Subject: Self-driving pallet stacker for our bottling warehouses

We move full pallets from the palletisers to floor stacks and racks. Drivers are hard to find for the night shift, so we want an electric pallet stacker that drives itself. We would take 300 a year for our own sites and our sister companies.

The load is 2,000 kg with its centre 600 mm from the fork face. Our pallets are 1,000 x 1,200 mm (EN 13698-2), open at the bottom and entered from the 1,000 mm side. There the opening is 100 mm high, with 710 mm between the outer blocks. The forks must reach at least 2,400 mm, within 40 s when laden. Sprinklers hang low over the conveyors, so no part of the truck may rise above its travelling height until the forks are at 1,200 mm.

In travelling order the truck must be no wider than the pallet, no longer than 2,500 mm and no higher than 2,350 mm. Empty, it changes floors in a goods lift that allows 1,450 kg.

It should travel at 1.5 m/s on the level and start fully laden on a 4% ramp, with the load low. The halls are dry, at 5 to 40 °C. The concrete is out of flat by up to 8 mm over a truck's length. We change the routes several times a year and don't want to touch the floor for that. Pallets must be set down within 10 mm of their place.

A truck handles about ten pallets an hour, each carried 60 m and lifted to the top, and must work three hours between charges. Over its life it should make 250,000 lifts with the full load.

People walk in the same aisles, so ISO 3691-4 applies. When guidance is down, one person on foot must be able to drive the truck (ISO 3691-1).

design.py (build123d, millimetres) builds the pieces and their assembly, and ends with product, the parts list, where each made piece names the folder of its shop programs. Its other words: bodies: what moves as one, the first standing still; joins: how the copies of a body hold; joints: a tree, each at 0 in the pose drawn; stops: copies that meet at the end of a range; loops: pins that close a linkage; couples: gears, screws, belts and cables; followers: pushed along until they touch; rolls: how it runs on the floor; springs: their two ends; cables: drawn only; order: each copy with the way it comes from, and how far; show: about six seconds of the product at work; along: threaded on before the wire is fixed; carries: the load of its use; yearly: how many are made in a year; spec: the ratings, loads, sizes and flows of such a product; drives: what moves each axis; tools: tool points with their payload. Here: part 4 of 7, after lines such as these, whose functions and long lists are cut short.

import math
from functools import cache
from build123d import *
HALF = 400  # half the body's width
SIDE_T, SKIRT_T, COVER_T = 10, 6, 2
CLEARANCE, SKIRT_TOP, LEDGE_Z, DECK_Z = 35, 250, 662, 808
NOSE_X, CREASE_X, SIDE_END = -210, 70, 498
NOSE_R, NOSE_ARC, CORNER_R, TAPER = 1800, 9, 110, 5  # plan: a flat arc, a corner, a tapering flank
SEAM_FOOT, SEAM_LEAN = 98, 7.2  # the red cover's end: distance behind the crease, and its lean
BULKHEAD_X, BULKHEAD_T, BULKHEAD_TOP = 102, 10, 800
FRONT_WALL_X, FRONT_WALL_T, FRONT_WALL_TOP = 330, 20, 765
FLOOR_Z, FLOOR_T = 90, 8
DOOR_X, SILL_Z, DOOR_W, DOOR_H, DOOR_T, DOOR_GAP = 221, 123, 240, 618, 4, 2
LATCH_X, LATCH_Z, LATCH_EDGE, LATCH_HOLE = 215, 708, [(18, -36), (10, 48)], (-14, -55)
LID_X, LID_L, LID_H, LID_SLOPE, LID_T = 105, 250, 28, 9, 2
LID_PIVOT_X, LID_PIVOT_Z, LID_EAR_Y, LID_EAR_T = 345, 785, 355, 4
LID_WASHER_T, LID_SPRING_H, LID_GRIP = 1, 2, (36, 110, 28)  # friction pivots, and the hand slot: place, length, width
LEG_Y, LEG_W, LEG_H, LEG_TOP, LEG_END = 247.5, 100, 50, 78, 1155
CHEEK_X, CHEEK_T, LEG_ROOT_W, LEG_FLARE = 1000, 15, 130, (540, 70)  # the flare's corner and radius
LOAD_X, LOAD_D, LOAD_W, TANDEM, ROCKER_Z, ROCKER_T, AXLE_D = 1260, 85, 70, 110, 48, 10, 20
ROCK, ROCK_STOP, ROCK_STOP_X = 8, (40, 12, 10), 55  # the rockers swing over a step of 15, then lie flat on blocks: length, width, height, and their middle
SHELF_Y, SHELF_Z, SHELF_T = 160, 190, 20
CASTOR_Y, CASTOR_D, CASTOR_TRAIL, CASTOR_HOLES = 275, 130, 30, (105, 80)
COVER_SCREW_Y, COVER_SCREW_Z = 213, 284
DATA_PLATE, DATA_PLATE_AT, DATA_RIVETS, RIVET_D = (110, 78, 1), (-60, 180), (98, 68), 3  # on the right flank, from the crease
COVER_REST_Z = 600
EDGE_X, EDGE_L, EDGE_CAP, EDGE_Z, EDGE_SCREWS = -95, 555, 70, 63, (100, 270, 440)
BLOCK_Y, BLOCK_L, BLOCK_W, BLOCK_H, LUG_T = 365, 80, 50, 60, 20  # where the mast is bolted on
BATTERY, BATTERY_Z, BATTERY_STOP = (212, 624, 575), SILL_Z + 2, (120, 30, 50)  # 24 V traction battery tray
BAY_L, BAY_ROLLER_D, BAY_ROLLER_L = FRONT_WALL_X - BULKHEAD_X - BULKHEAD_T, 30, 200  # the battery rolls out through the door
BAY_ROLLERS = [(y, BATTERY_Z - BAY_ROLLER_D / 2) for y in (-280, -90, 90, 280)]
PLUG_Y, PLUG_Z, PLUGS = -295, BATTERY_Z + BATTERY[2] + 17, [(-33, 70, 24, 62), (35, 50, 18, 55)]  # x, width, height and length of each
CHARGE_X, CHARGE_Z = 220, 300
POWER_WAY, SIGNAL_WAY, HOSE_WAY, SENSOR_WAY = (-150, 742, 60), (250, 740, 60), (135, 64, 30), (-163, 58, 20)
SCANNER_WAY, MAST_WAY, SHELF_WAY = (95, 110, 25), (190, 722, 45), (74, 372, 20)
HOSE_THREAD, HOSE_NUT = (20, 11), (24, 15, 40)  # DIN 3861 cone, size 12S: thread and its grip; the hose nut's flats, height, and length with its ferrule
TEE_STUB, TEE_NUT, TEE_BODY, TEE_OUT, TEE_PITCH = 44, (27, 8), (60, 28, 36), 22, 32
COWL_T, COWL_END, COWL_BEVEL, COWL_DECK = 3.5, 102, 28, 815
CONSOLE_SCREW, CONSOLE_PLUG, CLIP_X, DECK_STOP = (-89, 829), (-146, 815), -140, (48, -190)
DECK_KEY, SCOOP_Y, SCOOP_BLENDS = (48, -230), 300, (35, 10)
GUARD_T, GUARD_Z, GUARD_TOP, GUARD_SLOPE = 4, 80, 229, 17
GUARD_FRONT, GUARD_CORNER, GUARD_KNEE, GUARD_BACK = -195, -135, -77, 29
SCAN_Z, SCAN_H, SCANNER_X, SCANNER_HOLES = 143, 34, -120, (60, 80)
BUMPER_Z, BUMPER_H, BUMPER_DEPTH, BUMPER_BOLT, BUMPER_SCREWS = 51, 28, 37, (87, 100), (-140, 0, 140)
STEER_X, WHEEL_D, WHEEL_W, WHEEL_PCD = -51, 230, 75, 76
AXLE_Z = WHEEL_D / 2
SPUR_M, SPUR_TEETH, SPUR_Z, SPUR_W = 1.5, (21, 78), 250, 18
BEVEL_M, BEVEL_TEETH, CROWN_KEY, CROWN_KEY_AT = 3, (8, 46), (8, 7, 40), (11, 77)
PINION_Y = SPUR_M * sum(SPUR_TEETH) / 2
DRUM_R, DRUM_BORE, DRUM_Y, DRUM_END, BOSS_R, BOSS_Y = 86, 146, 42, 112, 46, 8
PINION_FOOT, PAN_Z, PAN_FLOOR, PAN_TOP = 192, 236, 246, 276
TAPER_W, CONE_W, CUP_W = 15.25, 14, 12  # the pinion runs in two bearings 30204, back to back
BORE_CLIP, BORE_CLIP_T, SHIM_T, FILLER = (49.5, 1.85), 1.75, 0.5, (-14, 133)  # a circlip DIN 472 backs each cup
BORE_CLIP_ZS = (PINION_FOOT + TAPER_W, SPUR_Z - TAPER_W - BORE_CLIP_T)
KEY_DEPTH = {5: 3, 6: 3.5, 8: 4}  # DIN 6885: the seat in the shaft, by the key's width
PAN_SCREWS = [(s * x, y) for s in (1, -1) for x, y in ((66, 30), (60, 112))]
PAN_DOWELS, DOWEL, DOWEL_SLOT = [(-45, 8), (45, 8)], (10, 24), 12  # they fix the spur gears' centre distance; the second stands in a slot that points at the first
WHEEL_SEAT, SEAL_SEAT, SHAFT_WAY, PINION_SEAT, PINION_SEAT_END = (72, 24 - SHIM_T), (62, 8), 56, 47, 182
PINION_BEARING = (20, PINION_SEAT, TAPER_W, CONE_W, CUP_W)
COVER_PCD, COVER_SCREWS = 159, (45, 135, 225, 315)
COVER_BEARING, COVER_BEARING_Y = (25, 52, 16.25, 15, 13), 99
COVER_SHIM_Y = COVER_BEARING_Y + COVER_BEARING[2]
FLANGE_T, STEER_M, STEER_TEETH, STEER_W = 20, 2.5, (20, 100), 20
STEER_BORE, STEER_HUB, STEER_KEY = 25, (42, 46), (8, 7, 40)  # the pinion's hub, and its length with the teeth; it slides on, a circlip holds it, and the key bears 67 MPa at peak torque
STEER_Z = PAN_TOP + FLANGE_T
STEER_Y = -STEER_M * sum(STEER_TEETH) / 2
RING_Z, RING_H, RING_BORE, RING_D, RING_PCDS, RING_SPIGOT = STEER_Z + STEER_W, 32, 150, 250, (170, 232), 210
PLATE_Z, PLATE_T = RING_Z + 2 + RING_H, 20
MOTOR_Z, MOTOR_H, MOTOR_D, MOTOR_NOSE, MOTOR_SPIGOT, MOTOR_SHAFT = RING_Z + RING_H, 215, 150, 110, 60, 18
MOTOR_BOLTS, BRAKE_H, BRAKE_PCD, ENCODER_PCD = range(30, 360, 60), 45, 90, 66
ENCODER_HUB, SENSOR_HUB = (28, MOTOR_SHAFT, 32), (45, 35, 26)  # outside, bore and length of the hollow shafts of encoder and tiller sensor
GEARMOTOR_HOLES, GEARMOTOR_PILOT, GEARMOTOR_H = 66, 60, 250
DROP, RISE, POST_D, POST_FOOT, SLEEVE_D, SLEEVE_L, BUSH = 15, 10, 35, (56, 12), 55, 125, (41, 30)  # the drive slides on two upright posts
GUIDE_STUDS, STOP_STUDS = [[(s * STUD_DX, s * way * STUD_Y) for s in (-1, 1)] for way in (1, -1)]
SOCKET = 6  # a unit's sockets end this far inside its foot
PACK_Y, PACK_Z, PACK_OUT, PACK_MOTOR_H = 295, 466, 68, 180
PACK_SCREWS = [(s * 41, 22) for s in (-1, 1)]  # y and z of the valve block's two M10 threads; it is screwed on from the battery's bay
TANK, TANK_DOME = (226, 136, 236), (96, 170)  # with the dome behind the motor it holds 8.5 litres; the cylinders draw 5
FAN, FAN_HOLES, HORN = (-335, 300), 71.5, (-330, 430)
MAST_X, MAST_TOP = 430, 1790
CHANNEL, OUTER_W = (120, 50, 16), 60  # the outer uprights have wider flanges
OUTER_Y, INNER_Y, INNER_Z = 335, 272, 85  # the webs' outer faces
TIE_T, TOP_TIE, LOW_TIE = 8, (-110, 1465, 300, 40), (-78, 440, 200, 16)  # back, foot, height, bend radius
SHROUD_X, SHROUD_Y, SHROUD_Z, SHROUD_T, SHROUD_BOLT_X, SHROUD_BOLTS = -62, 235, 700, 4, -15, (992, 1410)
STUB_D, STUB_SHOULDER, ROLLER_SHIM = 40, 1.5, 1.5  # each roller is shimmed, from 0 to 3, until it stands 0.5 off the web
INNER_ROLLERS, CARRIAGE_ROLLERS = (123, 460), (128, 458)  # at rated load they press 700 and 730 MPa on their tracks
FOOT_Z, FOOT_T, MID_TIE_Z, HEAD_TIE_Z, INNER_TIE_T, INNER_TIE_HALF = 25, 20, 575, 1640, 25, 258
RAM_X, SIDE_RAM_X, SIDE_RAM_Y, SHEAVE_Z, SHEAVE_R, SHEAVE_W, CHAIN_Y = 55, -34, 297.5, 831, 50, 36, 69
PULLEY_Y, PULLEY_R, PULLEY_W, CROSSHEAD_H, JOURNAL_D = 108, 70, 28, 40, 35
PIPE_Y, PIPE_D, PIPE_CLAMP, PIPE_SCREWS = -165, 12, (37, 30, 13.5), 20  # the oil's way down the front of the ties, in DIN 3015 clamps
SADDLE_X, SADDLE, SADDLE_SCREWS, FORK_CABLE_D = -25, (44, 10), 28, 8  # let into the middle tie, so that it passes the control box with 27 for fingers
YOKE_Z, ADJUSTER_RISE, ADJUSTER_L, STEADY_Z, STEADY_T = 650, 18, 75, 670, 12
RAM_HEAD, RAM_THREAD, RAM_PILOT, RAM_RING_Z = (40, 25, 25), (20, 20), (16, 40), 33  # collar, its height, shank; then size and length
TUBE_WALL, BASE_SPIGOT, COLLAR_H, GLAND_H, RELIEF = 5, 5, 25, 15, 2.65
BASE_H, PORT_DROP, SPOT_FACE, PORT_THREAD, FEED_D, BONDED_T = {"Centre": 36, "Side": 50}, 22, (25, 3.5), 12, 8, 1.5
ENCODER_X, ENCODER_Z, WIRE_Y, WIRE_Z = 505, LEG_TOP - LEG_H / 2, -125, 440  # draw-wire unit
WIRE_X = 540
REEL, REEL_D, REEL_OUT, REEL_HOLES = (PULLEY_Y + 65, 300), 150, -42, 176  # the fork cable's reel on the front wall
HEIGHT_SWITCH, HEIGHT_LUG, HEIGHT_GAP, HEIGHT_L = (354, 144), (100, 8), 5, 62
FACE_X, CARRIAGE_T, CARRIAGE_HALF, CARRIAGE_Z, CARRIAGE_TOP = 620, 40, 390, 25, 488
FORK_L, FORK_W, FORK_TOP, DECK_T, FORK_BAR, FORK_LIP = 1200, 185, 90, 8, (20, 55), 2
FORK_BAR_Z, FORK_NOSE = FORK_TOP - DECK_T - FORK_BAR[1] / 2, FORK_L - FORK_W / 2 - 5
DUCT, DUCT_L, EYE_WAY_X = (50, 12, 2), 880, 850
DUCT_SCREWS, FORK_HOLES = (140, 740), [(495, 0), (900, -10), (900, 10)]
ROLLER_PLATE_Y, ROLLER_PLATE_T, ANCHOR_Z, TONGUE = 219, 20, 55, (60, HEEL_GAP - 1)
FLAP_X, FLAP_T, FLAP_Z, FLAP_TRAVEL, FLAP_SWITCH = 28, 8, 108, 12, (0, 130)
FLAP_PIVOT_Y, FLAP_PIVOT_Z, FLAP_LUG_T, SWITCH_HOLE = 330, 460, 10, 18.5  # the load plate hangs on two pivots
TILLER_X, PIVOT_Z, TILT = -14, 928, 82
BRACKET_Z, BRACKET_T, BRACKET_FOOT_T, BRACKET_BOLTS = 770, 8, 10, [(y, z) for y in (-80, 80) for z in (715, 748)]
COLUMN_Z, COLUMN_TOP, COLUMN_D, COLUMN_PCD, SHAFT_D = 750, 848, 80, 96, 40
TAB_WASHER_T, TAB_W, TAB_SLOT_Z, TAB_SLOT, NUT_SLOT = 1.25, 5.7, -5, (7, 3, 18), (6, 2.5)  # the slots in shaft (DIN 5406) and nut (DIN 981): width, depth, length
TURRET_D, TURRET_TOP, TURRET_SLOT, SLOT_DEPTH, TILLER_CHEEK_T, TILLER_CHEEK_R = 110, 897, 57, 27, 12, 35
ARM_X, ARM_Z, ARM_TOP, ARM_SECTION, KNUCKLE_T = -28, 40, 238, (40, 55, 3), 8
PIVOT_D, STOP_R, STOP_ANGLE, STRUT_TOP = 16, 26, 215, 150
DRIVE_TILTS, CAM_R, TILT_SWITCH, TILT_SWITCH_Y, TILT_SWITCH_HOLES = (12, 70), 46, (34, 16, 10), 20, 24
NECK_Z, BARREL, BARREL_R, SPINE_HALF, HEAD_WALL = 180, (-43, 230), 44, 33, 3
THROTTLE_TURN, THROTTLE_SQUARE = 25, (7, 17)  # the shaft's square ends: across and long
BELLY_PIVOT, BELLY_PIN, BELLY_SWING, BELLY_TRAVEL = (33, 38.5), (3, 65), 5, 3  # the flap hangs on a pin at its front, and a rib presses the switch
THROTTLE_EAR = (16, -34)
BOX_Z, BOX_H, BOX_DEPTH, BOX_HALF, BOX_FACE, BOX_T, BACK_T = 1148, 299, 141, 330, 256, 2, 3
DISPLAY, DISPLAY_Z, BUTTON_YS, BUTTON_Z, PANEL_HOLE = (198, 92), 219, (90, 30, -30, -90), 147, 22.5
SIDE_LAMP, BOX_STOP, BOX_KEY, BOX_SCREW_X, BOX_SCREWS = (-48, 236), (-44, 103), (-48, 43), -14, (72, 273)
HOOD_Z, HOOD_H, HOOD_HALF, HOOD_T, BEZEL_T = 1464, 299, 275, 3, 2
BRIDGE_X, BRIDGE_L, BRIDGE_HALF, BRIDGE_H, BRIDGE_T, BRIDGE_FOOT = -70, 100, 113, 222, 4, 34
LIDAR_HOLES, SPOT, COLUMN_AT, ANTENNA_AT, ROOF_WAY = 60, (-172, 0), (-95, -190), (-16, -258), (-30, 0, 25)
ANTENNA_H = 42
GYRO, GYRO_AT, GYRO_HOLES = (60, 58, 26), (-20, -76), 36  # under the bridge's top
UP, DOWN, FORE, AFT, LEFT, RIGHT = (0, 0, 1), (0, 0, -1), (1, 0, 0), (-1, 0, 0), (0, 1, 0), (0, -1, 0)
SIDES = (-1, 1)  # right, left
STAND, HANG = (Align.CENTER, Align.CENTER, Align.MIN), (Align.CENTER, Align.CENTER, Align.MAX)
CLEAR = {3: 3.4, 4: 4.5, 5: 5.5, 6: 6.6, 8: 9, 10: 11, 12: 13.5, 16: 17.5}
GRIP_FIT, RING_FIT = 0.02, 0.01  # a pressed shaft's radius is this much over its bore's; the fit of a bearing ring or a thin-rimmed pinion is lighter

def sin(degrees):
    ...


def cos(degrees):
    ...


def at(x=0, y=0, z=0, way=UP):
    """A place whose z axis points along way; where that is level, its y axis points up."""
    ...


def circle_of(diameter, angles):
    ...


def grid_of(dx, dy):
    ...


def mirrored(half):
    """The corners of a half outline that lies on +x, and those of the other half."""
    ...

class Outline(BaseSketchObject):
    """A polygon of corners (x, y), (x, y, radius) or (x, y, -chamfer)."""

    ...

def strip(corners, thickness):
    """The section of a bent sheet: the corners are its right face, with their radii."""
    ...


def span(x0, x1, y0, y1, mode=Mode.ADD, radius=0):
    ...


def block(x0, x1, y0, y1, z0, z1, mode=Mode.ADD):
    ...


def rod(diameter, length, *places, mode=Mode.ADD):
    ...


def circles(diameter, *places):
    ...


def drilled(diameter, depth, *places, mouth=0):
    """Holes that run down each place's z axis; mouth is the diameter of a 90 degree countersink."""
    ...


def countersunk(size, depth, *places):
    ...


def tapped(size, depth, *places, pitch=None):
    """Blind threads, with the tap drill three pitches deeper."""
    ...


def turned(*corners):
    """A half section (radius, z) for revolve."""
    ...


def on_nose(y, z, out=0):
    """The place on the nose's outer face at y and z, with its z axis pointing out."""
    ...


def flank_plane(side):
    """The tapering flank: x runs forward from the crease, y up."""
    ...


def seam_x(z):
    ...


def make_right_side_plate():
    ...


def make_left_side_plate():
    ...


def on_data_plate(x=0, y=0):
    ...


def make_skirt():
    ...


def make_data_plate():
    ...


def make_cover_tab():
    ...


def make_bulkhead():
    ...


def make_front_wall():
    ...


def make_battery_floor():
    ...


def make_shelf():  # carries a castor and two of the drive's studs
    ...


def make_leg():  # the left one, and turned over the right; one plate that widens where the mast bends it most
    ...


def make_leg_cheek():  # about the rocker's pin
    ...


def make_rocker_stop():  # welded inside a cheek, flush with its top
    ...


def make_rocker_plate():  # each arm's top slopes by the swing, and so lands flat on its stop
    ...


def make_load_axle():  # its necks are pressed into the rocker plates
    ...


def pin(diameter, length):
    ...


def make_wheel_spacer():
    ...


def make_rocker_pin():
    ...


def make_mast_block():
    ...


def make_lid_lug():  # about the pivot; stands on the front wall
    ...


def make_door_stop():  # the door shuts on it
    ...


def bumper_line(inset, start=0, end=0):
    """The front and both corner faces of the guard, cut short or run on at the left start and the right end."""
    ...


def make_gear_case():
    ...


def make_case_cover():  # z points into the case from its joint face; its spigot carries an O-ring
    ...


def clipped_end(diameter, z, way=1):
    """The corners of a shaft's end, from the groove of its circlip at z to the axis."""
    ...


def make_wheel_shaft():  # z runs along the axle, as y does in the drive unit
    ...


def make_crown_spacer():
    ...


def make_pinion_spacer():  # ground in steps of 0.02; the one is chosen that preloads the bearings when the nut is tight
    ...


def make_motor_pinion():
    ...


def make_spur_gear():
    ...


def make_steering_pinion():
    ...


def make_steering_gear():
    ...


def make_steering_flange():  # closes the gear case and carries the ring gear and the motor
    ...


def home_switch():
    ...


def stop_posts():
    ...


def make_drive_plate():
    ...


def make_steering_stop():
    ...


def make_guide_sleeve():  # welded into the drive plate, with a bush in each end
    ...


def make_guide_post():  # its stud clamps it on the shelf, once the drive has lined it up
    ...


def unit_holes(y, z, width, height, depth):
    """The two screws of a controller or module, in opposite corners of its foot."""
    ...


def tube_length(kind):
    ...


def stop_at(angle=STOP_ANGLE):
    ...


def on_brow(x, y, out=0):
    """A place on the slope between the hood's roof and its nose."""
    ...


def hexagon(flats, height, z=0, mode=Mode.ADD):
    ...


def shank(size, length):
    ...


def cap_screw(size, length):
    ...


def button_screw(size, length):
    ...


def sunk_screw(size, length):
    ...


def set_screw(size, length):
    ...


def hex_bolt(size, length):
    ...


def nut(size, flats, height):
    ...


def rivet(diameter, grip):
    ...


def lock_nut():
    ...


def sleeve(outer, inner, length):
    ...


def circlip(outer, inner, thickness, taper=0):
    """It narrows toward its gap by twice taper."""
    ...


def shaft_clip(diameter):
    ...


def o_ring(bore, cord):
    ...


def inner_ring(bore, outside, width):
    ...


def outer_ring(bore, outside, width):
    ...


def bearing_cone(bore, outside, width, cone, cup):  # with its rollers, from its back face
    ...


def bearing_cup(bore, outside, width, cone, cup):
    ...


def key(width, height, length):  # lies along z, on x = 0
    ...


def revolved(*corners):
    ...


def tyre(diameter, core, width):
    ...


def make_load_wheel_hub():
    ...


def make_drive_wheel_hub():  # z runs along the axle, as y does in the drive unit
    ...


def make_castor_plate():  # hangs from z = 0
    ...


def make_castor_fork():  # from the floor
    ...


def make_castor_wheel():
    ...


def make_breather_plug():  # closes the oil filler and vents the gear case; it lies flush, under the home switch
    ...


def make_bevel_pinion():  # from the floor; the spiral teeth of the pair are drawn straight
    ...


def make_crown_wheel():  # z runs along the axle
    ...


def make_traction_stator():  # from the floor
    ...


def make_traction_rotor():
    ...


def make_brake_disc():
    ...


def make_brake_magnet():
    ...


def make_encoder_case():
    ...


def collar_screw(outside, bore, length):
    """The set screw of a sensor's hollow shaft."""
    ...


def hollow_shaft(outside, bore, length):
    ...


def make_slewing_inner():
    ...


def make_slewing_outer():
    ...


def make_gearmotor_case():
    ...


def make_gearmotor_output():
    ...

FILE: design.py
@cache
def module(width, height, depth):
    """A controller or other unit on a foot with two screw holes."""
    with BuildPart() as unit:
        with BuildSketch():
            RectangleRounded(width, height, 4)
            circles(CLEAR[6], *[(-y, z) for y, z in unit_holes(0, 0, width, height, depth)])
        extrude(amount=5)
        with BuildSketch():
            RectangleRounded(width - 2, height - 28, 5)
        extrude(amount=depth)
        chamfer(unit.edges().group_by(Axis.Z)[-1], 2)
        block(17 - width / 2, width / 2 - 17, SOCKET - height / 2, height / 2 - SOCKET, depth / 2 - 8, depth / 2 + 8)  # sockets at both ends
    return unit.part


def make_power_pack():  # x from the bulkhead: valve block with the motor above it and the tank below
    (length, width, height), back = TANK, -PACK_OUT + 62 - TANK[0]
    with BuildPart() as pack:
        with Locations((back + length / 2, 0, -13 - height)):
            add(brick(length, width, height, 25))
        with Locations((back + TANK_DOME[0] / 2, 0, -13)):
            add(brick(TANK_DOME[0], width, TANK_DOME[1], 25))
            rod(44, 20, (0, 0, TANK_DOME[1]))  # filler cap with breather
        block(-PACK_OUT - 60, 0, -60, 60, -13, 57)
        with Locations((-PACK_OUT, 0, 57)):
            add(revolved((0, 0), (62, 0), (62, PACK_MOTOR_H, 12), (0, PACK_MOTOR_H)))
        rod(34, 50, at(-36, -60, 36, RIGHT))  # lowering valve
        rod(22, 14, at(-105, -60, 36, RIGHT))  # pressure port
        rod(10, 14, *[(-PACK_OUT + s * 22, -30, 57 + PACK_MOTOR_H) for s in SIDES])  # terminals
        tapped(10, 18, *[at(0, y, z, FORE) for y, z in PACK_SCREWS])
    return pack.part


def make_fan():
    with BuildPart() as fan:
        with BuildSketch():
            RectangleRounded(80, 80, 5)
            circles(76)
            circles(CLEAR[4], *grid_of(FAN_HOLES, FAN_HOLES))
            Circle(17)
            with PolarLocations(26, 7):
                Rectangle(27, 6, rotation=15)
        extrude(amount=25)
    return fan.part


def make_fan_guard():
    with BuildPart() as guard:
        with BuildSketch():
            RectangleRounded(80, 80, 5)
            circles(CLEAR[4], *grid_of(FAN_HOLES, FAN_HOLES))
            with GridLocations(0, 8, 1, 8):
                SlotOverall(62, 6, mode=Mode.SUBTRACT)
        extrude(amount=2)
    return guard.part


def make_battery():  # nothing stands up from its top but the sockets at the door's end, so it passes under the harness
    length, width, height = BATTERY
    with BuildPart() as battery:
        Box(length, width, height, align=STAND)
        fillet(battery.edges().filter_by(Axis.Z), 6)
        block(-76, 76, PLUG_Y - 13, PLUG_Y + 33, height, height + 34)
        for x, across, high, _ in PLUGS:  # sockets for the truck and for the charging pad
            block(x - across / 2, x + across / 2, PLUG_Y, PLUG_Y + 33, PLUG_Z - BATTERY_Z - high / 2, PLUG_Z - BATTERY_Z + high / 2, Mode.SUBTRACT)
        with BuildSketch(Plane.XY.offset(height - 170)):  # handle
            span(-75, 75, -width / 2 - 48, -width / 2 + 16, radius=14)
            span(-62, 62, -width / 2 - 35, -width / 2, Mode.SUBTRACT)
        extrude(amount=16)
        drilled(25, 20, *[at(0, s * width / 2, height - 35, (0, s, 0)) for s in SIDES])  # for a crane's hooks
    return battery.part


def make_bay_axle():  # z runs along it
    end = (BAY_L - BAY_ROLLER_L) / 2 - 0.2
    with BuildPart() as axle:
        revolve(turned((0, 0), (8, 0), (8, end), (6, end), (6, BAY_L - end), (8, BAY_L - end), (8, BAY_L), (0, BAY_L)), Axis.Z)
        drilled(6, 22, (0, 0, BAY_L), at(way=DOWN))
    return axle.part


@cache
def brick(length, width, height, radius=0):
    with BuildPart() as part:
        with BuildSketch():
            span(-length / 2, length / 2, -width / 2, width / 2, radius=radius)
        extrude(amount=height)
    return part.part


def plug(width, height, length):
    return brick(width, height + 2 * GRIP_FIT, length)


def make_charge_block():  # z points out of the side plate from its inner face
    with BuildPart() as part:
        block(-85, 85, -45, 45, -20, 0)
        add(brick(118, 78, SIDE_T - 2, 6))
        drilled(CLEAR[6], 20, *[(x, y, 0) for x, y in grid_of(150, 60)])
    return part.part


@cache
def banjo(length):
    """A hollow bolt with its hose eye."""
    with BuildPart() as fitting:
        revolve(turned(*shank(16, length), (12, 0), (12, 19), (0, 19)), Axis.Z)
        hexagon(22, 7, 19)
        drilled(8, length + 14, at(z=-length, way=DOWN))
    return fitting.part


def make_ram_screw():
    with BuildPart() as plug:
        revolve(turned(*shank(16, PORT_THREAD), (12, 0), (12, 3), (0, 3)), Axis.Z)
        hexagon(17, 6, 3)
    return plug.part


def tee_outlets():
    """The ends of the tee's two upright stubs."""
    return [at(s * TEE_PITCH / 2, TEE_BODY[1] / 2 + HOSE_THREAD[1] + 3, TEE_OUT, LEFT) for s in SIDES]


def make_hose_tee():  # z points from the wall's front, y up
    size, grip = HOSE_THREAD
    with BuildPart() as tee:
        revolve(turned(*shank(size, TEE_STUB), (0, 0)), Axis.Z)
        add(brick(*TEE_BODY, 3))
        rod(size, grip + 3, *[place * Rot(180, 0, 0) for place in tee_outlets()])
        drilled(8, TEE_STUB + TEE_OUT + 4, at(z=-TEE_STUB, way=DOWN))
        drilled(8, TEE_BODY[1] / 2 + grip + 7, *tee_outlets())
        drilled(7, TEE_PITCH, at(TEE_PITCH / 2, 0, TEE_OUT, FORE))
    return tee.part


def make_hose_end():  # from the end of the stub that its nut is screwed on
    (size, grip), (flats, height, length) = HOSE_THREAD, HOSE_NUT
    with BuildPart() as end:
        hexagon(flats, height, -grip)
        rod(19, length, (0, 0, -grip))
        drilled(size, grip, (0, 0, 0))
        drilled(7, length - grip, (0, 0, length - grip))
    return end.part


def make_pipe_clamp():  # one half, from its back; y runs along the pipe
    length, width, height = PIPE_CLAMP
    with BuildPart() as half:
        add(brick(length, width, height, 5))
        drilled(PIPE_D, width, at(0, width / 2, height, LEFT))
        drilled(CLEAR[6], height, *[(s * PIPE_SCREWS / 2, 0, height) for s in SIDES])
    return half.part


def make_cable_saddle():  # from the face that it is screwed on; y runs along the cable
    length, height = SADDLE
    with BuildPart() as saddle:
        add(brick(length, INNER_TIE_T, height, 3))
        with BuildSketch(Plane.XZ):
            SlotCenterToCenter(FORK_CABLE_D, FORK_CABLE_D, rotation=90)
        extrude(amount=INNER_TIE_T, both=True, mode=Mode.SUBTRACT)
        countersunk(5, height, *[(s * SADDLE_SCREWS / 2, 0, height) for s in SIDES])
    return saddle.part


def chain_anchor(length):
    with BuildPart() as anchor:
        revolve(turned(*shank(16, length), (0, 0)), Axis.Z)
        block(-11, 11, -12, 12, 0, 42)
        rod(8, 28, at(0, 14, 30, RIGHT))
    return anchor.part


def make_height_encoder():  # y from the leg's inner face
    with BuildPart() as case:
        block(-45, 45, 0, 5, -22, 22)
        rod(46, 78, at(way=LEFT))
        reach = WIRE_Y + LEG_Y - LEG_ROOT_W / 2
        block(0, WIRE_X - ENCODER_X + 8, reach - 9, reach + 9, 10, 24)
        drilled(CLEAR[6], 5, *[at(s * 38, 5, 0, LEFT) for s in SIDES])
    return case.part


def make_cable_reel():  # a closed case with drum, spring and slip ring; z points from the wall, y up
    out = MAST_X + REEL_OUT - FRONT_WALL_X - FRONT_WALL_T
    with BuildPart() as reel:
        with BuildSketch():
            SlotCenterToCenter(REEL_HOLES, 22, rotation=90)
            circles(CLEAR[6], *[(0, s * REEL_HOLES / 2) for s in SIDES])
        extrude(amount=5)
        revolve(turned((0, 0), (REEL_D / 2, 0), (REEL_D / 2, out + 8, 3), (0, out + 8)), Axis.Z)
        rod(15, REEL_D / 2, at(PULLEY_Y - REEL[0], 0, out, LEFT), at(40, 0, 22, LEFT))  # the cable's mouth, and the socket of the fixed lead
    return reel.part


def make_junction_box():
    with BuildPart() as box:
        with BuildSketch():
            RectangleRounded(80, 36, 4)
            circles(CLEAR[5], (-32, 0), (32, 0))
        extrude(amount=5)
        add(brick(52, 34, 22, 4))
    return box.part


def make_tilt_switch():  # senses upward
    with BuildPart() as switch:
        add(brick(*TILT_SWITCH, 2))
        countersunk(3, TILT_SWITCH[2], *[(s * TILT_SWITCH_HOLES / 2, 0, TILT_SWITCH[2]) for s in SIDES])
    return switch.part


def make_turret_nut():
    with BuildPart() as part:
        revolve(turned((SHAFT_D / 2, 0), (24, 0), (24, 1), (29, 2), (29, 9), (SHAFT_D / 2, 9)), Axis.Z)
        with PolarLocations(29, 4):
            Box(2 * NUT_SLOT[1], NUT_SLOT[0], 9, align=STAND, mode=Mode.SUBTRACT)
    return part.part


def make_tab_washer():  # its inner tab lies in the shaft's slot, and one of the outer ones is bent into a slot of the nut
    r, t, bent = SHAFT_D / 2, TAB_WASHER_T, 29.1 - NUT_SLOT[1]
    with BuildPart() as part:
        revolve(turned((r, 0), (24, 0), (31, 2), (31, 2 + t), (24, t), (r, t)), Axis.Z)
        with BuildSketch():
            Circle(26)
            with PolarLocations(27, 13):
                Rectangle(10, TAB_W)
            span(bent + t, 33, -TAB_W, TAB_W, Mode.SUBTRACT)
        extrude(amount=2 + t, mode=Mode.INTERSECT)
        block(bent, bent + t, -TAB_W / 2, TAB_W / 2, t, 5.5)
        block(r - 2.4, r + 1, -TAB_W / 2, TAB_W / 2, 0, t)
    return part.part


def make_angle_sensor():  # from its underside
    reach = BRACKET_Z - COLUMN_Z + 30
    with BuildPart() as case:
        revolve(turned((22.6, 0), (36, 0), (36, 16), (22.6, 16)), Axis.Z)
        block(-74, -30, -8, 8, 0, 8)
        block(-74, -58, -8, 8, 0, reach)
        drilled(5, 12, (-66, 0, reach))
    return case.part


def strut_length(tilt=0):
    x, z = stop_at()
    return math.hypot(ARM_X * cos(tilt) - STRUT_TOP * sin(tilt) - x, ARM_X * sin(tilt) + STRUT_TOP * cos(tilt) - z)


def make_strut_rod():  # z runs from the tilt pin up the gas spring
    width = ARM_SECTION[1] - 2 * KNUCKLE_T - 0.4
    with BuildPart() as part:
        rod(8, 100)
        rod(16, width, at(y=width / 2, way=RIGHT))
        drilled(10.05, width, at(y=width / 2, way=LEFT))
    return part.part


def make_strut_tube():
    width, top = ARM_SECTION[1] - 2 * ARM_SECTION[2] - 0.4, strut_length()
    with BuildPart() as part:
        rod(18, top - 90, (0, 0, 80))
        rod(10, 10, (0, 0, top - 10))
        drilled(8.1, 60, at(z=80, way=DOWN))
        rod(16, width, at(0, width / 2, top, RIGHT))
        drilled(8.1, width, at(0, width / 2, top, LEFT))
    return part.part


def make_throttle_case():  # about its shaft
    half = SPINE_HALF - HEAD_WALL - 2
    with BuildPart() as case:
        block(-25, 25, -half, half, -26, 26)
        block(21, 25, -24, 24, THROTTLE_EAR[1] - 7, 0)
        drilled(4.6, 4, *[at(21, s * THROTTLE_EAR[0], THROTTLE_EAR[1], AFT) for s in SIDES])
        drilled(10.1, 2 * half, at(y=half, way=LEFT))
        with BuildSketch(Plane.XZ.offset(-15)):
            Outline(*mirrored([(0, -4.7), (20 * sin(THROTTLE_TURN) + 2 * cos(THROTTLE_TURN), 20 * cos(THROTTLE_TURN) - 2 * sin(THROTTLE_TURN)), (0, 23)]))
        extrude(amount=3.1, both=True, mode=Mode.SUBTRACT)
        drilled(8.1, 12, (0, 0, 26))  # the belly switch
        drilled(12.2, 2 + BELLY_TRAVEL, (0, 0, 14))
    return case.part


def throttle_ends():
    return [at(y=s * (SPINE_HALF + 1 + THROTTLE_SQUARE[1]), way=(0, s, 0)) for s in SIDES]


def make_throttle_shaft():
    across, length = THROTTLE_SQUARE
    with BuildPart() as shaft:
        rod(10, 2 * SPINE_HALF + 2, at(y=SPINE_HALF + 1, way=RIGHT))
        Box(across, 2 * (SPINE_HALF + 1 + length), across)
        block(-2, 2, 12, 18, 0, 18)
        drilled(4, 12, *throttle_ends())
    return shaft.part


def make_belly_plunger():
    tip = BARREL_R + BELLY_TRAVEL
    return revolved((0, 12), (6, 12), (6, 14), (3.97, 14), (3.97, tip, -0.8), (0, tip))


def make_keypad():  # horn, lift and lower
    with BuildPart() as pad:
        with BuildSketch():
            RectangleRounded(46, 96, 6)
        extrude(amount=4)
        rod(15, 7, (0, 22, 0), *[(x, y - 12, 0) for x, y in grid_of(22, 22)])
    return pad.part


def barbed_stem(hole):
    """A hollow, split stem that snaps behind the cowl's wall."""
    r, catch = hole / 2 - 0.05, -COWL_T - 0.1
    with BuildPart() as stem:
        revolve(turned((r - 1, 0), (r - 1, catch - 4), (r - 0.4, catch - 4), (r + 0.45, catch - 0.6), (r + 0.45, catch), (r, catch), (r, 0)), Axis.Z)
        with PolarLocations(0, 2, angular_range=180):
            Box(2 * hole, 1.6, 20, mode=Mode.SUBTRACT)
    return stem.part

def make_console_plug():
    with BuildPart() as plug:
        add(revolved((0, 0), (26, 0), (26, 3, 1), (22, 3), (21, 1), (0, 1)))
        add(barbed_stem(12))
    return plug.part


def make_paper_clip():
    with BuildPart() as clip:
        with BuildSketch(Plane.XZ):
            Outline((-8, 0), (12, 0), (4, 18, 5), (-16, 23, 3), (-18, 16, 2), (-8, 12, 3))
        extrude(amount=19, both=True)
        add(barbed_stem(8))
    return clip.part


def panel_stem(length=38):
    """The threaded barrel of a device in a 22 mm panel hole."""
    return [(0, -length), (10, -length), (10, -14), (11, -14), (11, 0)]


def make_stop_body():
    return revolved(*panel_stem(), (15, 0), (15, 14), (0, 14))


def make_stop_mushroom():
    return revolved((0, 14), (12, 14), (19, 22), (19, 29, 3), (0, 30))


def make_lamp_button():
    return revolved(*panel_stem(), (14.5, 0), (14.5, 7, 1), (12, 7), (12, 14, 4), (0, 14))


def make_key_switch():
    return revolved(*panel_stem(), (14, 0), (14, 5, 2), (9, 5), (9, 9), (0, 9))


def make_deck_key():  # with its key
    with BuildPart() as switch:
        add(make_key_switch())
        with BuildSketch(Plane.YZ):
            Outline(*mirrored([(4, 9), (11, 14, 3), (11, 32, 5)]))
        extrude(amount=1, both=True)
    return switch.part


def make_keys():  # one in the lock, its spare on the ring
    with BuildPart() as keys:
        block(-10, 10, -1, 1, 9, 30)
        with Locations(at(0, -7, 26, FORE)):
            Torus(8, 1)
        with BuildSketch(Plane.XY.offset(25)):
            Outline(*mirrored([(11, -12, 5), (11, -33, 5), (4, -35), (4, -60), (0, -64)]))
        extrude(amount=2)
    return keys.part


def make_side_lamp():
    with BuildPart() as lamp:
        add(brick(46, 88, 12, 5))
        fillet(lamp.edges().group_by(Axis.Z)[-1], 4)
        revolve(turned(*panel_stem(16), (0, 0)), Axis.Z)
    return lamp.part


def make_display():
    with BuildPart() as display:
        add(brick(*DISPLAY, 11, 12))
        fillet(display.edges().group_by(Axis.Z)[-1], 4)
        block(-DISPLAY[0] / 2 + 17, DISPLAY[0] / 2 - 17, -DISPLAY[1] / 2 + 9, DISPLAY[1] / 2 - 9, -32, 0)
        block(-62, 62, -23, 24, 9, 11, Mode.SUBTRACT)
        rod(4, 12, *[at(s * (DISPLAY[0] / 2 - 7), 0, 0, DOWN) for s in SIDES])
        with Locations(*[(s * 78, y, 11) for s in SIDES for y in (-16, 0, 16)], *[(x, -33, 11) for x in range(-50, 51, 20)]):
            Box(14, 9, 1, align=STAND)  # keys
    return display.part


def make_monitor():  # z points out of the screen wall from its back
    with BuildPart() as monitor:
        block(-192, 192, -38, 38, -24, 0)
        drilled(4, 10, *[(s * 182, 0, 0) for s in SIDES])
    return monitor.part


def make_lidar_foot():
    with BuildPart() as foot:
        add(brick(96, 96, 22, 26))
        drilled(5, 12, *[at(x, y, 0, DOWN) for x, y in grid_of(LIDAR_HOLES, LIDAR_HOLES)])
        rod(15, 22, at(44, -12, 12, FORE))  # socket
    return foot.part


def make_lidar_body():
    with BuildPart() as body:
        with BuildSketch():
            RectangleRounded(96, 96, 26)
        extrude(amount=22)
        with BuildSketch(Plane.XY.offset(22)):
            RectangleRounded(82, 82, 26)
        extrude(amount=12)
        block(-49, -46, -20, 20, 2, 20, Mode.SUBTRACT)  # its display
    return body.part


def make_gyro():  # hangs from its mounting face
    with BuildPart() as gyro:
        Box(*GYRO, align=HANG)
        drilled(5, 10, *[(s * GYRO_HOLES / 2, 0, 0) for s in SIDES])
        drilled(10, 3, at(-GYRO[0] / 2, 0, -GYRO[2] / 2, AFT))  # service socket
    return gyro.part


def spot_axis():
    """From the spotlight's foot: the back of its barrel, which looks down at the floor behind the truck."""
    return at(-2, 0, 76, (-cos(20), 0, -sin(20)))


def make_spotlight():
    foot = on_brow(*SPOT)
    with BuildPart() as lamp:
        with Locations(spot_axis()):
            add(revolved((0, 0), (27, 0, 10), (36, 30, 20), (36, 62), (39, 62), (39, 76, 3), (33, 76), (33, 70), (0, 70)))
            with Locations((0, 0, 40)), PolarLocations(36, 18):
                Box(4, 3, 44)  # cooling fins
        with Locations(Location((0, 0, 0), foot.orientation)):
            block(-19, 19, -13, 13, 0, 36)
            drilled(6, 12, at(way=DOWN))
        rod(22, 46, at(-16, 23, 24, RIGHT))  # swivel
    return lamp.part


def grommet(hole, wall):
    return revolved((hole / 2 - 2.5, -wall), (hole / 2 + 0.45, -wall, -0.8), (hole / 2 + 0.45, 0), (hole / 2 + 3, 0), (hole / 2 + 3, 2), (hole / 2 - 2.5, 2))


def make_scanner():
    with BuildPart() as scanner:
        add(brick(96, 104, 46, 22))
        drilled(5, 10, *[at(x, y, 0, DOWN) for x, y in grid_of(*SCANNER_HOLES)])
    return scanner.part


def edge_section(length):
    """A side contact edge: its foot slides in the rail."""
    with BuildPart() as edge:
        with BuildSketch():
            Outline(*mirrored([(10.9, 5), (10.9, 6.9), (6.9, 6.9), (6.9, 9), (13, 9), (13, 22, 7)]))
        extrude(amount=length)
    return edge.part


def make_bumper_edge():
    with BuildPart() as edge:
        with BuildSketch(Plane.XY.offset(BUMPER_Z)):
            strip(bumper_line(GUARD_T - BUMPER_DEPTH, 10, -55), BUMPER_DEPTH)
        extrude(amount=BUMPER_H)
        outside = edge.faces().filter_by(lambda f: abs(f.normal_at().Z) < 0.1 and f.normal_at().X < -0.6)
        fillet([e for f in outside for e in f.edges() if abs(e.tangent_at().Z) < 0.1], 10)
        drilled(5, 10, *[at(GUARD_FRONT + GUARD_T, y, BUMPER_Z + BUMPER_H / 2, FORE) for y in BUMPER_SCREWS])
    return edge.part


def make_bumper_cap():
    with BuildPart() as cap:
        with BuildSketch():
            Outline((-GUARD_T, 0), (BUMPER_DEPTH - GUARD_T, 0, 10), (BUMPER_DEPTH - GUARD_T, BUMPER_H, 10), (-GUARD_T, BUMPER_H))
        extrude(amount=75)
    return cap.part


# ================================================================ where things stand
GUARD, DRIVE, MAST, CARRIAGE = Pos(NOSE_X, 0, 0), Pos(STEER_X, 0, 0), Pos(MAST_X, 0, 0), Pos(FACE_X, 0, 0)
TILLER = Pos(TILLER_X, 0, PIVOT_Z)
HEAD = TILLER * Pos(ARM_X, 0, NECK_Z)
THROTTLE = HEAD * Pos(BARREL[0], 0, BARREL[1])
STRUT = TILLER * Pos(stop_at()[0], 0, stop_at()[1]) * Rot(0, math.degrees(math.atan2(ARM_X - stop_at()[0], STRUT_TOP - stop_at()[1])), 0)
BOX, HOOD = Pos(MAST_X + SHROUD_X, 0, BOX_Z), Pos(MAST_X + TOP_TIE[0], 0, HOOD_Z)
AXLE = DRIVE * Pos(0, 0, AXLE_Z) * Rot(-90, 0, 0)
PINION = DRIVE * Pos(0, PINION_Y, 0)
GEARMOTOR = DRIVE * Pos(0, STEER_Y, PLATE_Z + PLATE_T)
STEER_PINION = DRIVE * Pos(0, STEER_Y, STEER_Z) * Rot(0, 0, 90 + 180 / STEER_TEETH[0])
LID = Pos(LID_X, 0, DECK_Z) * Rot(0, LID_SLOPE, 0)
PACK = Pos(BULKHEAD_X, PACK_Y, PACK_Z)
CROSSHEAD = at(MAST_X + RAM_X, 0, SHEAVE_Z, LEFT)
LIDAR = HOOD * Pos(BRIDGE_X, 0, HOOD_H + BRIDGE_H)
SPOTLIGHT = HOOD * Pos(on_brow(*SPOT).position)
SIGNAL = HOOD * Pos(*COLUMN_AT, HOOD_H)
ANTENNA = HOOD * Pos(ANTENNA_AT[0], ANTENNA_AT[1] + 38, HOOD_H + ANTENNA_H)
CHARGER = at(CHARGE_X, HALF - SIDE_T, CHARGE_Z, LEFT)
LATCH = at(LATCH_X, DOOR_T - HALF, LATCH_Z, LEFT)
FLOOR_X = (BULKHEAD_X + BULKHEAD_T + FRONT_WALL_X) / 2
MOTOR_TOP, PLATE_TOP, ROLLER_X = MOTOR_Z + MOTOR_H, PLATE_Z + PLATE_T, MAST_X + CHANNEL[0] / 2
ENCODER, SENSOR = DRIVE * Pos(0, 0, MOTOR_TOP + BRAKE_H + 2), Pos(TILLER_X, 0, COLUMN_Z - 14) * Rot(0, 180, 0)
STUDS = [DRIVE * Pos(x, y) for x, y in GUIDE_STUDS + STOP_STUDS]
HOME = DRIVE * Pos(*home_switch())
HEIGHT_LUG_AT = MAST * at(HEIGHT_LUG[0], *HEIGHT_SWITCH, FORE)
HEIGHT_AT = CARRIAGE * at(-CARRIAGE_T - HEIGHT_GAP, *HEIGHT_SWITCH, AFT)
TAPERS = [PINION * Pos(0, 0, PINION_FOOT), PINION * at(z=SPUR_Z, way=DOWN)]
BAY_AXLES = [at(BULKHEAD_X + BULKHEAD_T, y, z, FORE) for y, z in BAY_ROLLERS]
LID_PIVOTS = [at(LID_PIVOT_X, s * LID_EAR_Y, LID_PIVOT_Z, (0, s, 0)) for s in SIDES]
FLAP_PIVOT = CARRIAGE * Pos(FLAP_X / 2, 0, FLAP_PIVOT_Z)
TILT_SWITCHES = [Pos(TILLER_X, s * TILT_SWITCH_Y, TURRET_TOP - SLOT_DEPTH) for s in SIDES]
REEL_AT, RAM_TOP = at(FRONT_WALL_X + FRONT_WALL_T, *REEL, FORE), HEAD_TIE_Z + INNER_TIE_T + 0.2
LOAD_WHEELS = [at(LOAD_X + i * TANDEM / 2, s * LEG_Y, LOAD_D / 2, LEFT) for s in SIDES for i in SIDES]
STUBS = [at(ROLLER_X, s * y, z, (0, s, 0)) for y, heights in ((INNER_Y, INNER_ROLLERS), (ROLLER_PLATE_Y, CARRIAGE_ROLLERS)) for s in SIDES for z in heights]
ROLLERS = [place * Pos(0, 0, STUB_SHOULDER + ROLLER_SHIM) for place in STUBS]
TEE = at(FRONT_WALL_X + FRONT_WALL_T, *HOSE_WAY[:2], FORE)
HOSE_ENDS = [TEE * place for place in (at(z=-TEE_STUB, way=DOWN), *tee_outlets())]
PIPE_CLAMPS = [MAST * at(0, PIPE_Y, z + INNER_TIE_T / 2, FORE) for z in (MID_TIE_Z, HEAD_TIE_Z)]
SADDLE_AT = MAST * at(SADDLE_X, PULLEY_Y, MID_TIE_Z + INNER_TIE_T / 2, AFT)
BELLY = THROTTLE * Pos(BELLY_PIVOT[0], 0, BELLY_PIVOT[1])
SIDE_CYLINDERS = [MAST * Pos(SIDE_RAM_X, s * SIDE_RAM_Y, LEG_TOP) * Rot(0, 0, s * 60 - 90) for s in SIDES]
CENTRE_CYLINDER = MAST * Pos(RAM_X, 0, FOOT_Z + FOOT_T)
RAM_ENDS = [MAST * Pos(SIDE_RAM_X, s * SIDE_RAM_Y, clipped_end(RAM_HEAD[2], RAM_TOP)[-1][1]) for s in SIDES]
ANCHORS = [Pos(MAST_X + RAM_X + i * SHEAVE_R, s * CHAIN_Y, z + INNER_TIE_T) for i, z in ((-1, YOKE_Z), (1, ANCHOR_Z)) for s in SIDES]
EDGES = [Location(Plane((EDGE_X, s * HALF, EDGE_Z), (0, 0, -s), FORE)) for s in SIDES]
STOP_BUTTONS = [at(*DECK_STOP, COWL_DECK), BOX * at(BOX_STOP[0], -BOX_HALF, BOX_STOP[1], RIGHT)]
LAMP_BUTTONS = [BOX * at(-BOX_DEPTH - BOX_T, y, BUTTON_Z, AFT) for y in BUTTON_YS]
SIDE_LAMPS = [BOX * at(SIDE_LAMP[0], s * (BOX_HALF + BOX_T), SIDE_LAMP[1], (0, s, 0)) for s in SIDES]
KEY_SWITCH, DECK_SWITCH = BOX * at(BOX_KEY[0], -BOX_HALF, BOX_KEY[1], RIGHT), at(*DECK_KEY, COWL_DECK)
DISPLAY_AT = BOX * at(-BOX_DEPTH - BOX_T, 0, DISPLAY_Z, AFT)
LEAD_WAYS = [at(BULKHEAD_X, *SENSOR_WAY[:2], AFT), at(FRONT_WALL_X + FRONT_WALL_T, *SENSOR_WAY[:2], FORE), *[at(SHELF_WAY[0], s * SHELF_WAY[1], SHELF_Z + SHELF_T) for s in SIDES],
             *[CARRIAGE * at(EYE_WAY_X, s * (LEG_Y - FORK_W / 2 + FORK_LIP + FORK_BAR[0]), FORK_BAR_Z, (0, s, 0)) for s in SIDES]]
DUCT_SCREW_AT = [CARRIAGE * at(x, s * (LEG_Y - FORK_W / 2 + FORK_LIP - DUCT[1]), FORK_BAR_Z, (0, -s, 0)) for s in SIDES for x in DUCT_SCREWS]
MESH = Rot(0, 0, 90)  # turns a tooth toward +y
ROTOR = DRIVE * Rot(0, 0, -90)  # a gap of the motor pinion faces the spur gear


def lift(z):
    return Pos(0, 0, z)


def behind(depth):
    """Turned round, on the back of a panel."""
    return Pos(0, 0, -depth) * Rot(180, 0, 0)


def sideways(y, thickness):
    """For a plate drawn in x and z, whose middle lies at y."""
    return at(0, y + thickness / 2, 0, RIGHT)


def on_bulkhead(y, z, out=0):
    return at(BULKHEAD_X - out, y, z, AFT)


def in_box(y, z, out=0):
    return BOX * at(-BACK_T - out, y, z, AFT)


def on_seam(side):
    """A cover tab that stands out from a quarter panel's edge, behind the red cover's end."""
    flank, out = flank_plane(side), Vector(-sin(TAPER), side * cos(TAPER))
    aft = flank.y_dir * sin(SEAM_LEAN) - flank.x_dir * cos(SEAM_LEAN)
    foot = flank.from_local_coords((seam_x(COVER_REST_Z), COVER_REST_Z))
    return Location(Plane(foot + aft * (COVER_SCREW_Z - SKIRT_TOP) - out * (COVER_T + 0.3), aft.cross(out), out))


def gland_z(kind):
    return BASE_H[kind] + tube_length(kind) + COLLAR_H


if __name__ == "__main__":
    cap, button, sunk = cap_screw, button_screw, sunk_screw
    assembly = Compound(children=[
        # ---- chassis
        sideways(SIDE_T / 2 - HALF, SIDE_T) * make_right_side_plate(),  # Right side plate-1
        sideways(HALF - SIDE_T / 2, SIDE_T) * make_left_side_plate(),  # Left side plate-1
        Pos() * make_skirt(),  # Skirt-1
        on_data_plate() * make_data_plate(),  # Data plate-1
        *[on_data_plate(x, y) * lift(DATA_PLATE[2]) * rivet(RIVET_D, SKIRT_T + DATA_PLATE[2]) for x, y in grid_of(*DATA_RIVETS)],  # Data plate rivet
        at(BULKHEAD_X, way=FORE) * make_bulkhead(),  # Bulkhead-1
        at(FRONT_WALL_X, way=FORE) * make_front_wall(),  # Front wall-1
        Pos(FLOOR_X, 0, FLOOR_Z - FLOOR_T) * make_battery_floor(),  # Battery floor-1
        *[place * make_shelf() for place in (at(z=SHELF_Z + SHELF_T, way=DOWN), at(z=SHELF_Z))],  # Shelf
        *[at(0, s * LEG_Y, LEG_TOP - LEG_H / 2, (0, 0, s)) * make_leg() for s in SIDES],  # Leg
        *[Pos(LOAD_X, 0, ROCKER_Z) * sideways(s * LEG_Y + i * (LEG_W + CHEEK_T) / 2, CHEEK_T) * make_leg_cheek() for s in SIDES for i in SIDES],  # Leg cheek
        *[at(MAST_X, s * BLOCK_Y, LEG_TOP + BLOCK_H / 2, FORE) * MESH * make_mast_block() for s in SIDES],  # Mast block
        *[Pos(SIDE_END - BLOCK_H / 2, s * BLOCK_Y, LEDGE_Z) * make_mast_block() for s in SIDES],  # Mast block
        *[on_nose(s * COVER_SCREW_Y, COVER_SCREW_Z, -COVER_T - 0.1) * make_cover_tab() for s in SIDES],  # Cover tab
        *[on_seam(s) * make_cover_tab() for s in SIDES],  # Cover tab
        *[Pos(LID_PIVOT_X, 0, LID_PIVOT_Z) * sideways(s * (LID_EAR_Y - LID_WASHER_T - 5), 10) * make_lid_lug() for s in SIDES],  # Lid lug
        *[at(x, (DOOR_T + SIDE_T) / 2 - HALF, SILL_Z + DOOR_H - 120, UP) * make_door_stop() for x in (DOOR_X - DOOR_W / 2 + 6, DOOR_X + DOOR_W / 2 - 6)],  # Door stop
        # ---- load wheels and castors
        *[at(LOAD_X, s * LEG_Y + i * (LEG_W / 2 - 1 - ROCKER_T), ROCKER_Z, (0, i, 0)) * make_rocker_plate() for s in SIDES for i in SIDES],  # Rocker plate
        *[place * make_load_axle() for place in LOAD_WHEELS],  # Load axle
        *[place * make_load_wheel_hub() for place in LOAD_WHEELS],  # Load wheel hub
        *[place * tyre(LOAD_D, 64, LOAD_W) for place in LOAD_WHEELS],  # Load wheel tyre
        *[place * lift(z) * inner_ring(20, 47, 14) for place in LOAD_WHEELS for z in (-LOAD_W / 2, LOAD_W / 2 - 14)],  # Load bearing inner
        *[place * lift(z) * outer_ring(20, 47, 14) for place in LOAD_WHEELS for z in (-LOAD_W / 2, LOAD_W / 2 - 14)],  # Load bearing outer
        *[place * turn * make_wheel_spacer() for place in LOAD_WHEELS for turn in (behind(LOAD_W / 2), lift(LOAD_W / 2))],  # Wheel spacer
        *[at(LOAD_X, s * LEG_Y - LEG_W / 2 - CHEEK_T, ROCKER_Z, LEFT) * make_rocker_pin() for s in SIDES],  # Rocker pin
        *[Pos(LOAD_X, s * (LEG_Y + (LEG_W + CHEEK_T) / 2), ROCKER_Z + 25.97) * set_screw(8, 16) for s in SIDES],  # Rocker set screw
        *[Pos(LOAD_X + j * ROCK_STOP_X, s * LEG_Y + i * (LEG_W - ROCK_STOP[1]) / 2, LEG_TOP) * make_rocker_stop() for s in SIDES for i in SIDES for j in SIDES],  # Rocker stop
        *[Pos(STEER_X, s * CASTOR_Y, SHELF_Z) * make_castor_plate() for s in SIDES],  # Castor plate
        *[Pos(STEER_X, s * CASTOR_Y, 0) * make_castor_fork() for s in SIDES],  # Castor fork
        *[at(STEER_X + CASTOR_TRAIL, s * CASTOR_Y, CASTOR_D / 2, LEFT) * make_castor_wheel() for s in SIDES],  # Castor wheel
        *[at(STEER_X + x, s * CASTOR_Y + y, SHELF_Z - 12, DOWN) * cap(10, 30) for s in SIDES for x, y in grid_of(*CASTOR_HOLES)],  # Castor screw
        # ---- gearbox
        DRIVE * make_gear_case(),  # Gear case-1
        AXLE * lift(DRUM_END) * Rot(180, 0, 180) * make_case_cover(),  # Case cover-1
        *[AXLE * Pos(x, y, DRUM_END + 8) * cap(6, 20) for x, y in circle_of(COVER_PCD, COVER_SCREWS)],  # Case cover screw
        AXLE * Pos(0, 60, DRUM_END + 8) * set_screw(10, 10),  # Oil plug-1
        DRIVE * Pos(*FILLER, STEER_Z) * make_breather_plug(),  # Breather plug-1
        AXLE * make_wheel_shaft(),  # Wheel shaft-1
        AXLE * lift(BOSS_Y) * sleeve(62, 45, 8),  # Wheel seal-1
        AXLE * lift(24) * inner_ring(35, 72, 17),  # Wheel bearing inner-1
        AXLE * lift(24) * outer_ring(35, 72, 17),  # Wheel bearing outer-1
        AXLE * lift(COVER_BEARING_Y) * bearing_cone(*COVER_BEARING),  # Cover bearing inner-1
        AXLE * lift(COVER_BEARING_Y) * bearing_cup(*COVER_BEARING),  # Cover bearing outer-1
        AXLE * lift(WHEEL_SEAT[1]) * sleeve(72, 56, SHIM_T),  # Wheel shim-1
        AXLE * lift(COVER_SHIM_Y) * sleeve(52, 42, SHIM_T),  # Cover shim-1
        AXLE * lift(114) * shaft_clip(25),  # Wheel clip-1
        AXLE * lift(DRUM_END - 5) * o_ring(141, 3),  # Cover seal-1
        AXLE * lift(41) * make_crown_spacer(),  # Crown spacer-1
        AXLE * make_crown_wheel(),  # Crown wheel-1
        AXLE * Pos(CROWN_KEY_AT[0], 0, CROWN_KEY_AT[1]) * key(*CROWN_KEY),  # Crown key-1
        AXLE * make_drive_wheel_hub(),  # Drive wheel hub-1
        AXLE * tyre(WHEEL_D, 190, WHEEL_W),  # Drive wheel tyre-1
        *[AXLE * at(x, y, -18, DOWN) * cap(10, 25) for x, y in circle_of(WHEEL_PCD, range(0, 360, 72))],  # Wheel screw
        PINION * MESH * make_bevel_pinion(),  # Bevel pinion-1
        *[place * bearing_cone(*PINION_BEARING) for place in TAPERS],  # Pinion bearing inner
        *[place * bearing_cup(*PINION_BEARING) for place in TAPERS],  # Pinion bearing outer
        PINION * lift(PINION_FOOT + CONE_W) * make_pinion_spacer(),  # Pinion spacer-1
        PINION * lift(PINION_FOOT - SHIM_T) * sleeve(28, 20.1, SHIM_T),  # Pinion shim-1
        *[PINION * lift(z) * circlip(BORE_CLIP[0], BORE_CLIP[0] - 8.8, BORE_CLIP_T) for z in BORE_CLIP_ZS],  # Bore clip
        PINION * lift(SPUR_Z + SPUR_W) * revolved((8.5, 0), (12, 0), (14, 1), (14, 5), (8.5, 5)),  # Pinion nut-1
        PINION * MESH * lift(SPUR_Z) * make_spur_gear(),  # Spur gear-1
        PINION * MESH * Pos(9 - KEY_DEPTH[6], 0, SPUR_Z + SPUR_W / 2) * key(6, 6, 16),  # Gear key-1
        DRIVE * lift(PAN_TOP) * make_steering_flange(),  # Steering flange-1
        *[DRIVE * Pos(x, y, STEER_Z - 9) * cap(8, 20) for x, y in PAN_SCREWS],  # Flange screw
        *[DRIVE * Pos(x, y, PAN_TOP - DOWEL[1] / 2) * pin(*DOWEL) for x, y in PAN_DOWELS],  # Flange dowel
        # ---- traction motor and steering
        DRIVE * lift(STEER_Z) * make_steering_gear(),  # Steering gear-1
        DRIVE * lift(RING_Z) * make_slewing_inner(),  # Slewing ring inner-1
        DRIVE * lift(RING_Z) * make_slewing_outer(),  # Slewing ring outer-1
        DRIVE * make_traction_stator(),  # Traction stator-1
        ROTOR * make_traction_rotor(),  # Traction rotor-1
        DRIVE * lift(PAN_TOP + 2) * sleeve(40, 25, 7),  # Motor seal-1
        ROTOR * lift(SPUR_Z) * make_motor_pinion(),  # Motor pinion-1

        ROTOR * Pos(8 - KEY_DEPTH[5], 0, SPUR_Z + SPUR_W / 2) * key(5, 5, 14),  # Motor key-1
        *[DRIVE * Pos(x, y, MOTOR_Z + 14) * cap(8, 80) for x, y in circle_of(RING_PCDS[0], MOTOR_BOLTS)],  # Motor screw
        DRIVE * lift(MOTOR_TOP) * make_brake_magnet(),  # Brake magnet-1
        ROTOR * lift(MOTOR_TOP + 2) * make_brake_disc(),  # Brake disc-1
        ROTOR * Pos(MOTOR_SHAFT / 2 - KEY_DEPTH[6], 0, MOTOR_TOP + 8.1) * key(6, 6, 12),  # Brake key-1
        DRIVE * lift(SPUR_Z) * behind(0) * shaft_clip(16),  # Motor clip-1
        *[DRIVE * Pos(x, y, MOTOR_TOP + BRAKE_H) * cap(5, 55) for x, y in circle_of(BRAKE_PCD, (0, 120, 240))],  # Brake screw
        DRIVE * lift(MOTOR_TOP + BRAKE_H) * make_encoder_case(),  # Encoder case-1
        ENCODER * hollow_shaft(*ENCODER_HUB),  # Encoder hub-1
        *[place * collar_screw(*hub) * set_screw(4, 5) for place, hub in ((ENCODER, ENCODER_HUB), (SENSOR, SENSOR_HUB))],  # Hub screw
        *[DRIVE * Pos(x, y, MOTOR_TOP + BRAKE_H + 4) * cap(4, 12) for x, y in circle_of(ENCODER_PCD, (90, 270))],  # Encoder screw
        DRIVE * lift(PLATE_Z) * make_drive_plate(),  # Drive plate-1
        *[DRIVE * Pos(x, y, PLATE_TOP) * cap(8, 35) for x, y in circle_of(RING_PCDS[1], range(0, 360, 60))],  # Ring screw
        GEARMOTOR * make_gearmotor_case(),  # Steering motor-1
        GEARMOTOR * Rot(0, 0, 90 + 180 / STEER_TEETH[0]) * make_gearmotor_output(),  # Steering output-1
        STEER_PINION * make_steering_pinion(),  # Steering pinion-1
        STEER_PINION * Pos(STEER_BORE / 2 - KEY_DEPTH[STEER_KEY[0]], 0, STEER_HUB[1] / 2) * key(*STEER_KEY),  # Steering key-1
        STEER_PINION * behind(0) * shaft_clip(STEER_BORE),  # Steering clip-1
        *[GEARMOTOR * Pos(x, y, 10) * cap(6, 25) for x, y in grid_of(GEARMOTOR_HOLES, GEARMOTOR_HOLES)],  # Gearmotor screw
        HOME * lift(STEER_Z + 3) * sleeve(12, 0, 90),  # Home switch-1
        *[HOME * lift(z) * nut(12, 16, 4) for z in (PLATE_TOP, PLATE_Z - 4)],  # Home switch nut
        *[DRIVE * Pos(x, y, PAN_TOP + 2) * make_steering_stop() for x, y in stop_posts()],  # Steering stop
        *[place * lift(PLATE_TOP - SLEEVE_L) * make_guide_sleeve() for place in STUDS[:2]],  # Guide sleeve
        *[place * lift(PLATE_TOP - z) * sleeve(BUSH[0] + 2 * GRIP_FIT, POST_D, BUSH[1]) for z in (SLEEVE_L, BUSH[1]) for place in STUDS[:2]],  # Guide bush
        *[place * lift(SHELF_Z + SHELF_T) * make_guide_post() for place in STUDS[:2]],  # Guide post
        *[place * lift(SHELF_Z) * behind(0) * hex_bolt(16, 300) for place in STUDS],  # Spring bolt
        *[place * lift(SHELF_Z + SHELF_T) * lock_nut() for place in STUDS[2:]],  # Stud nut
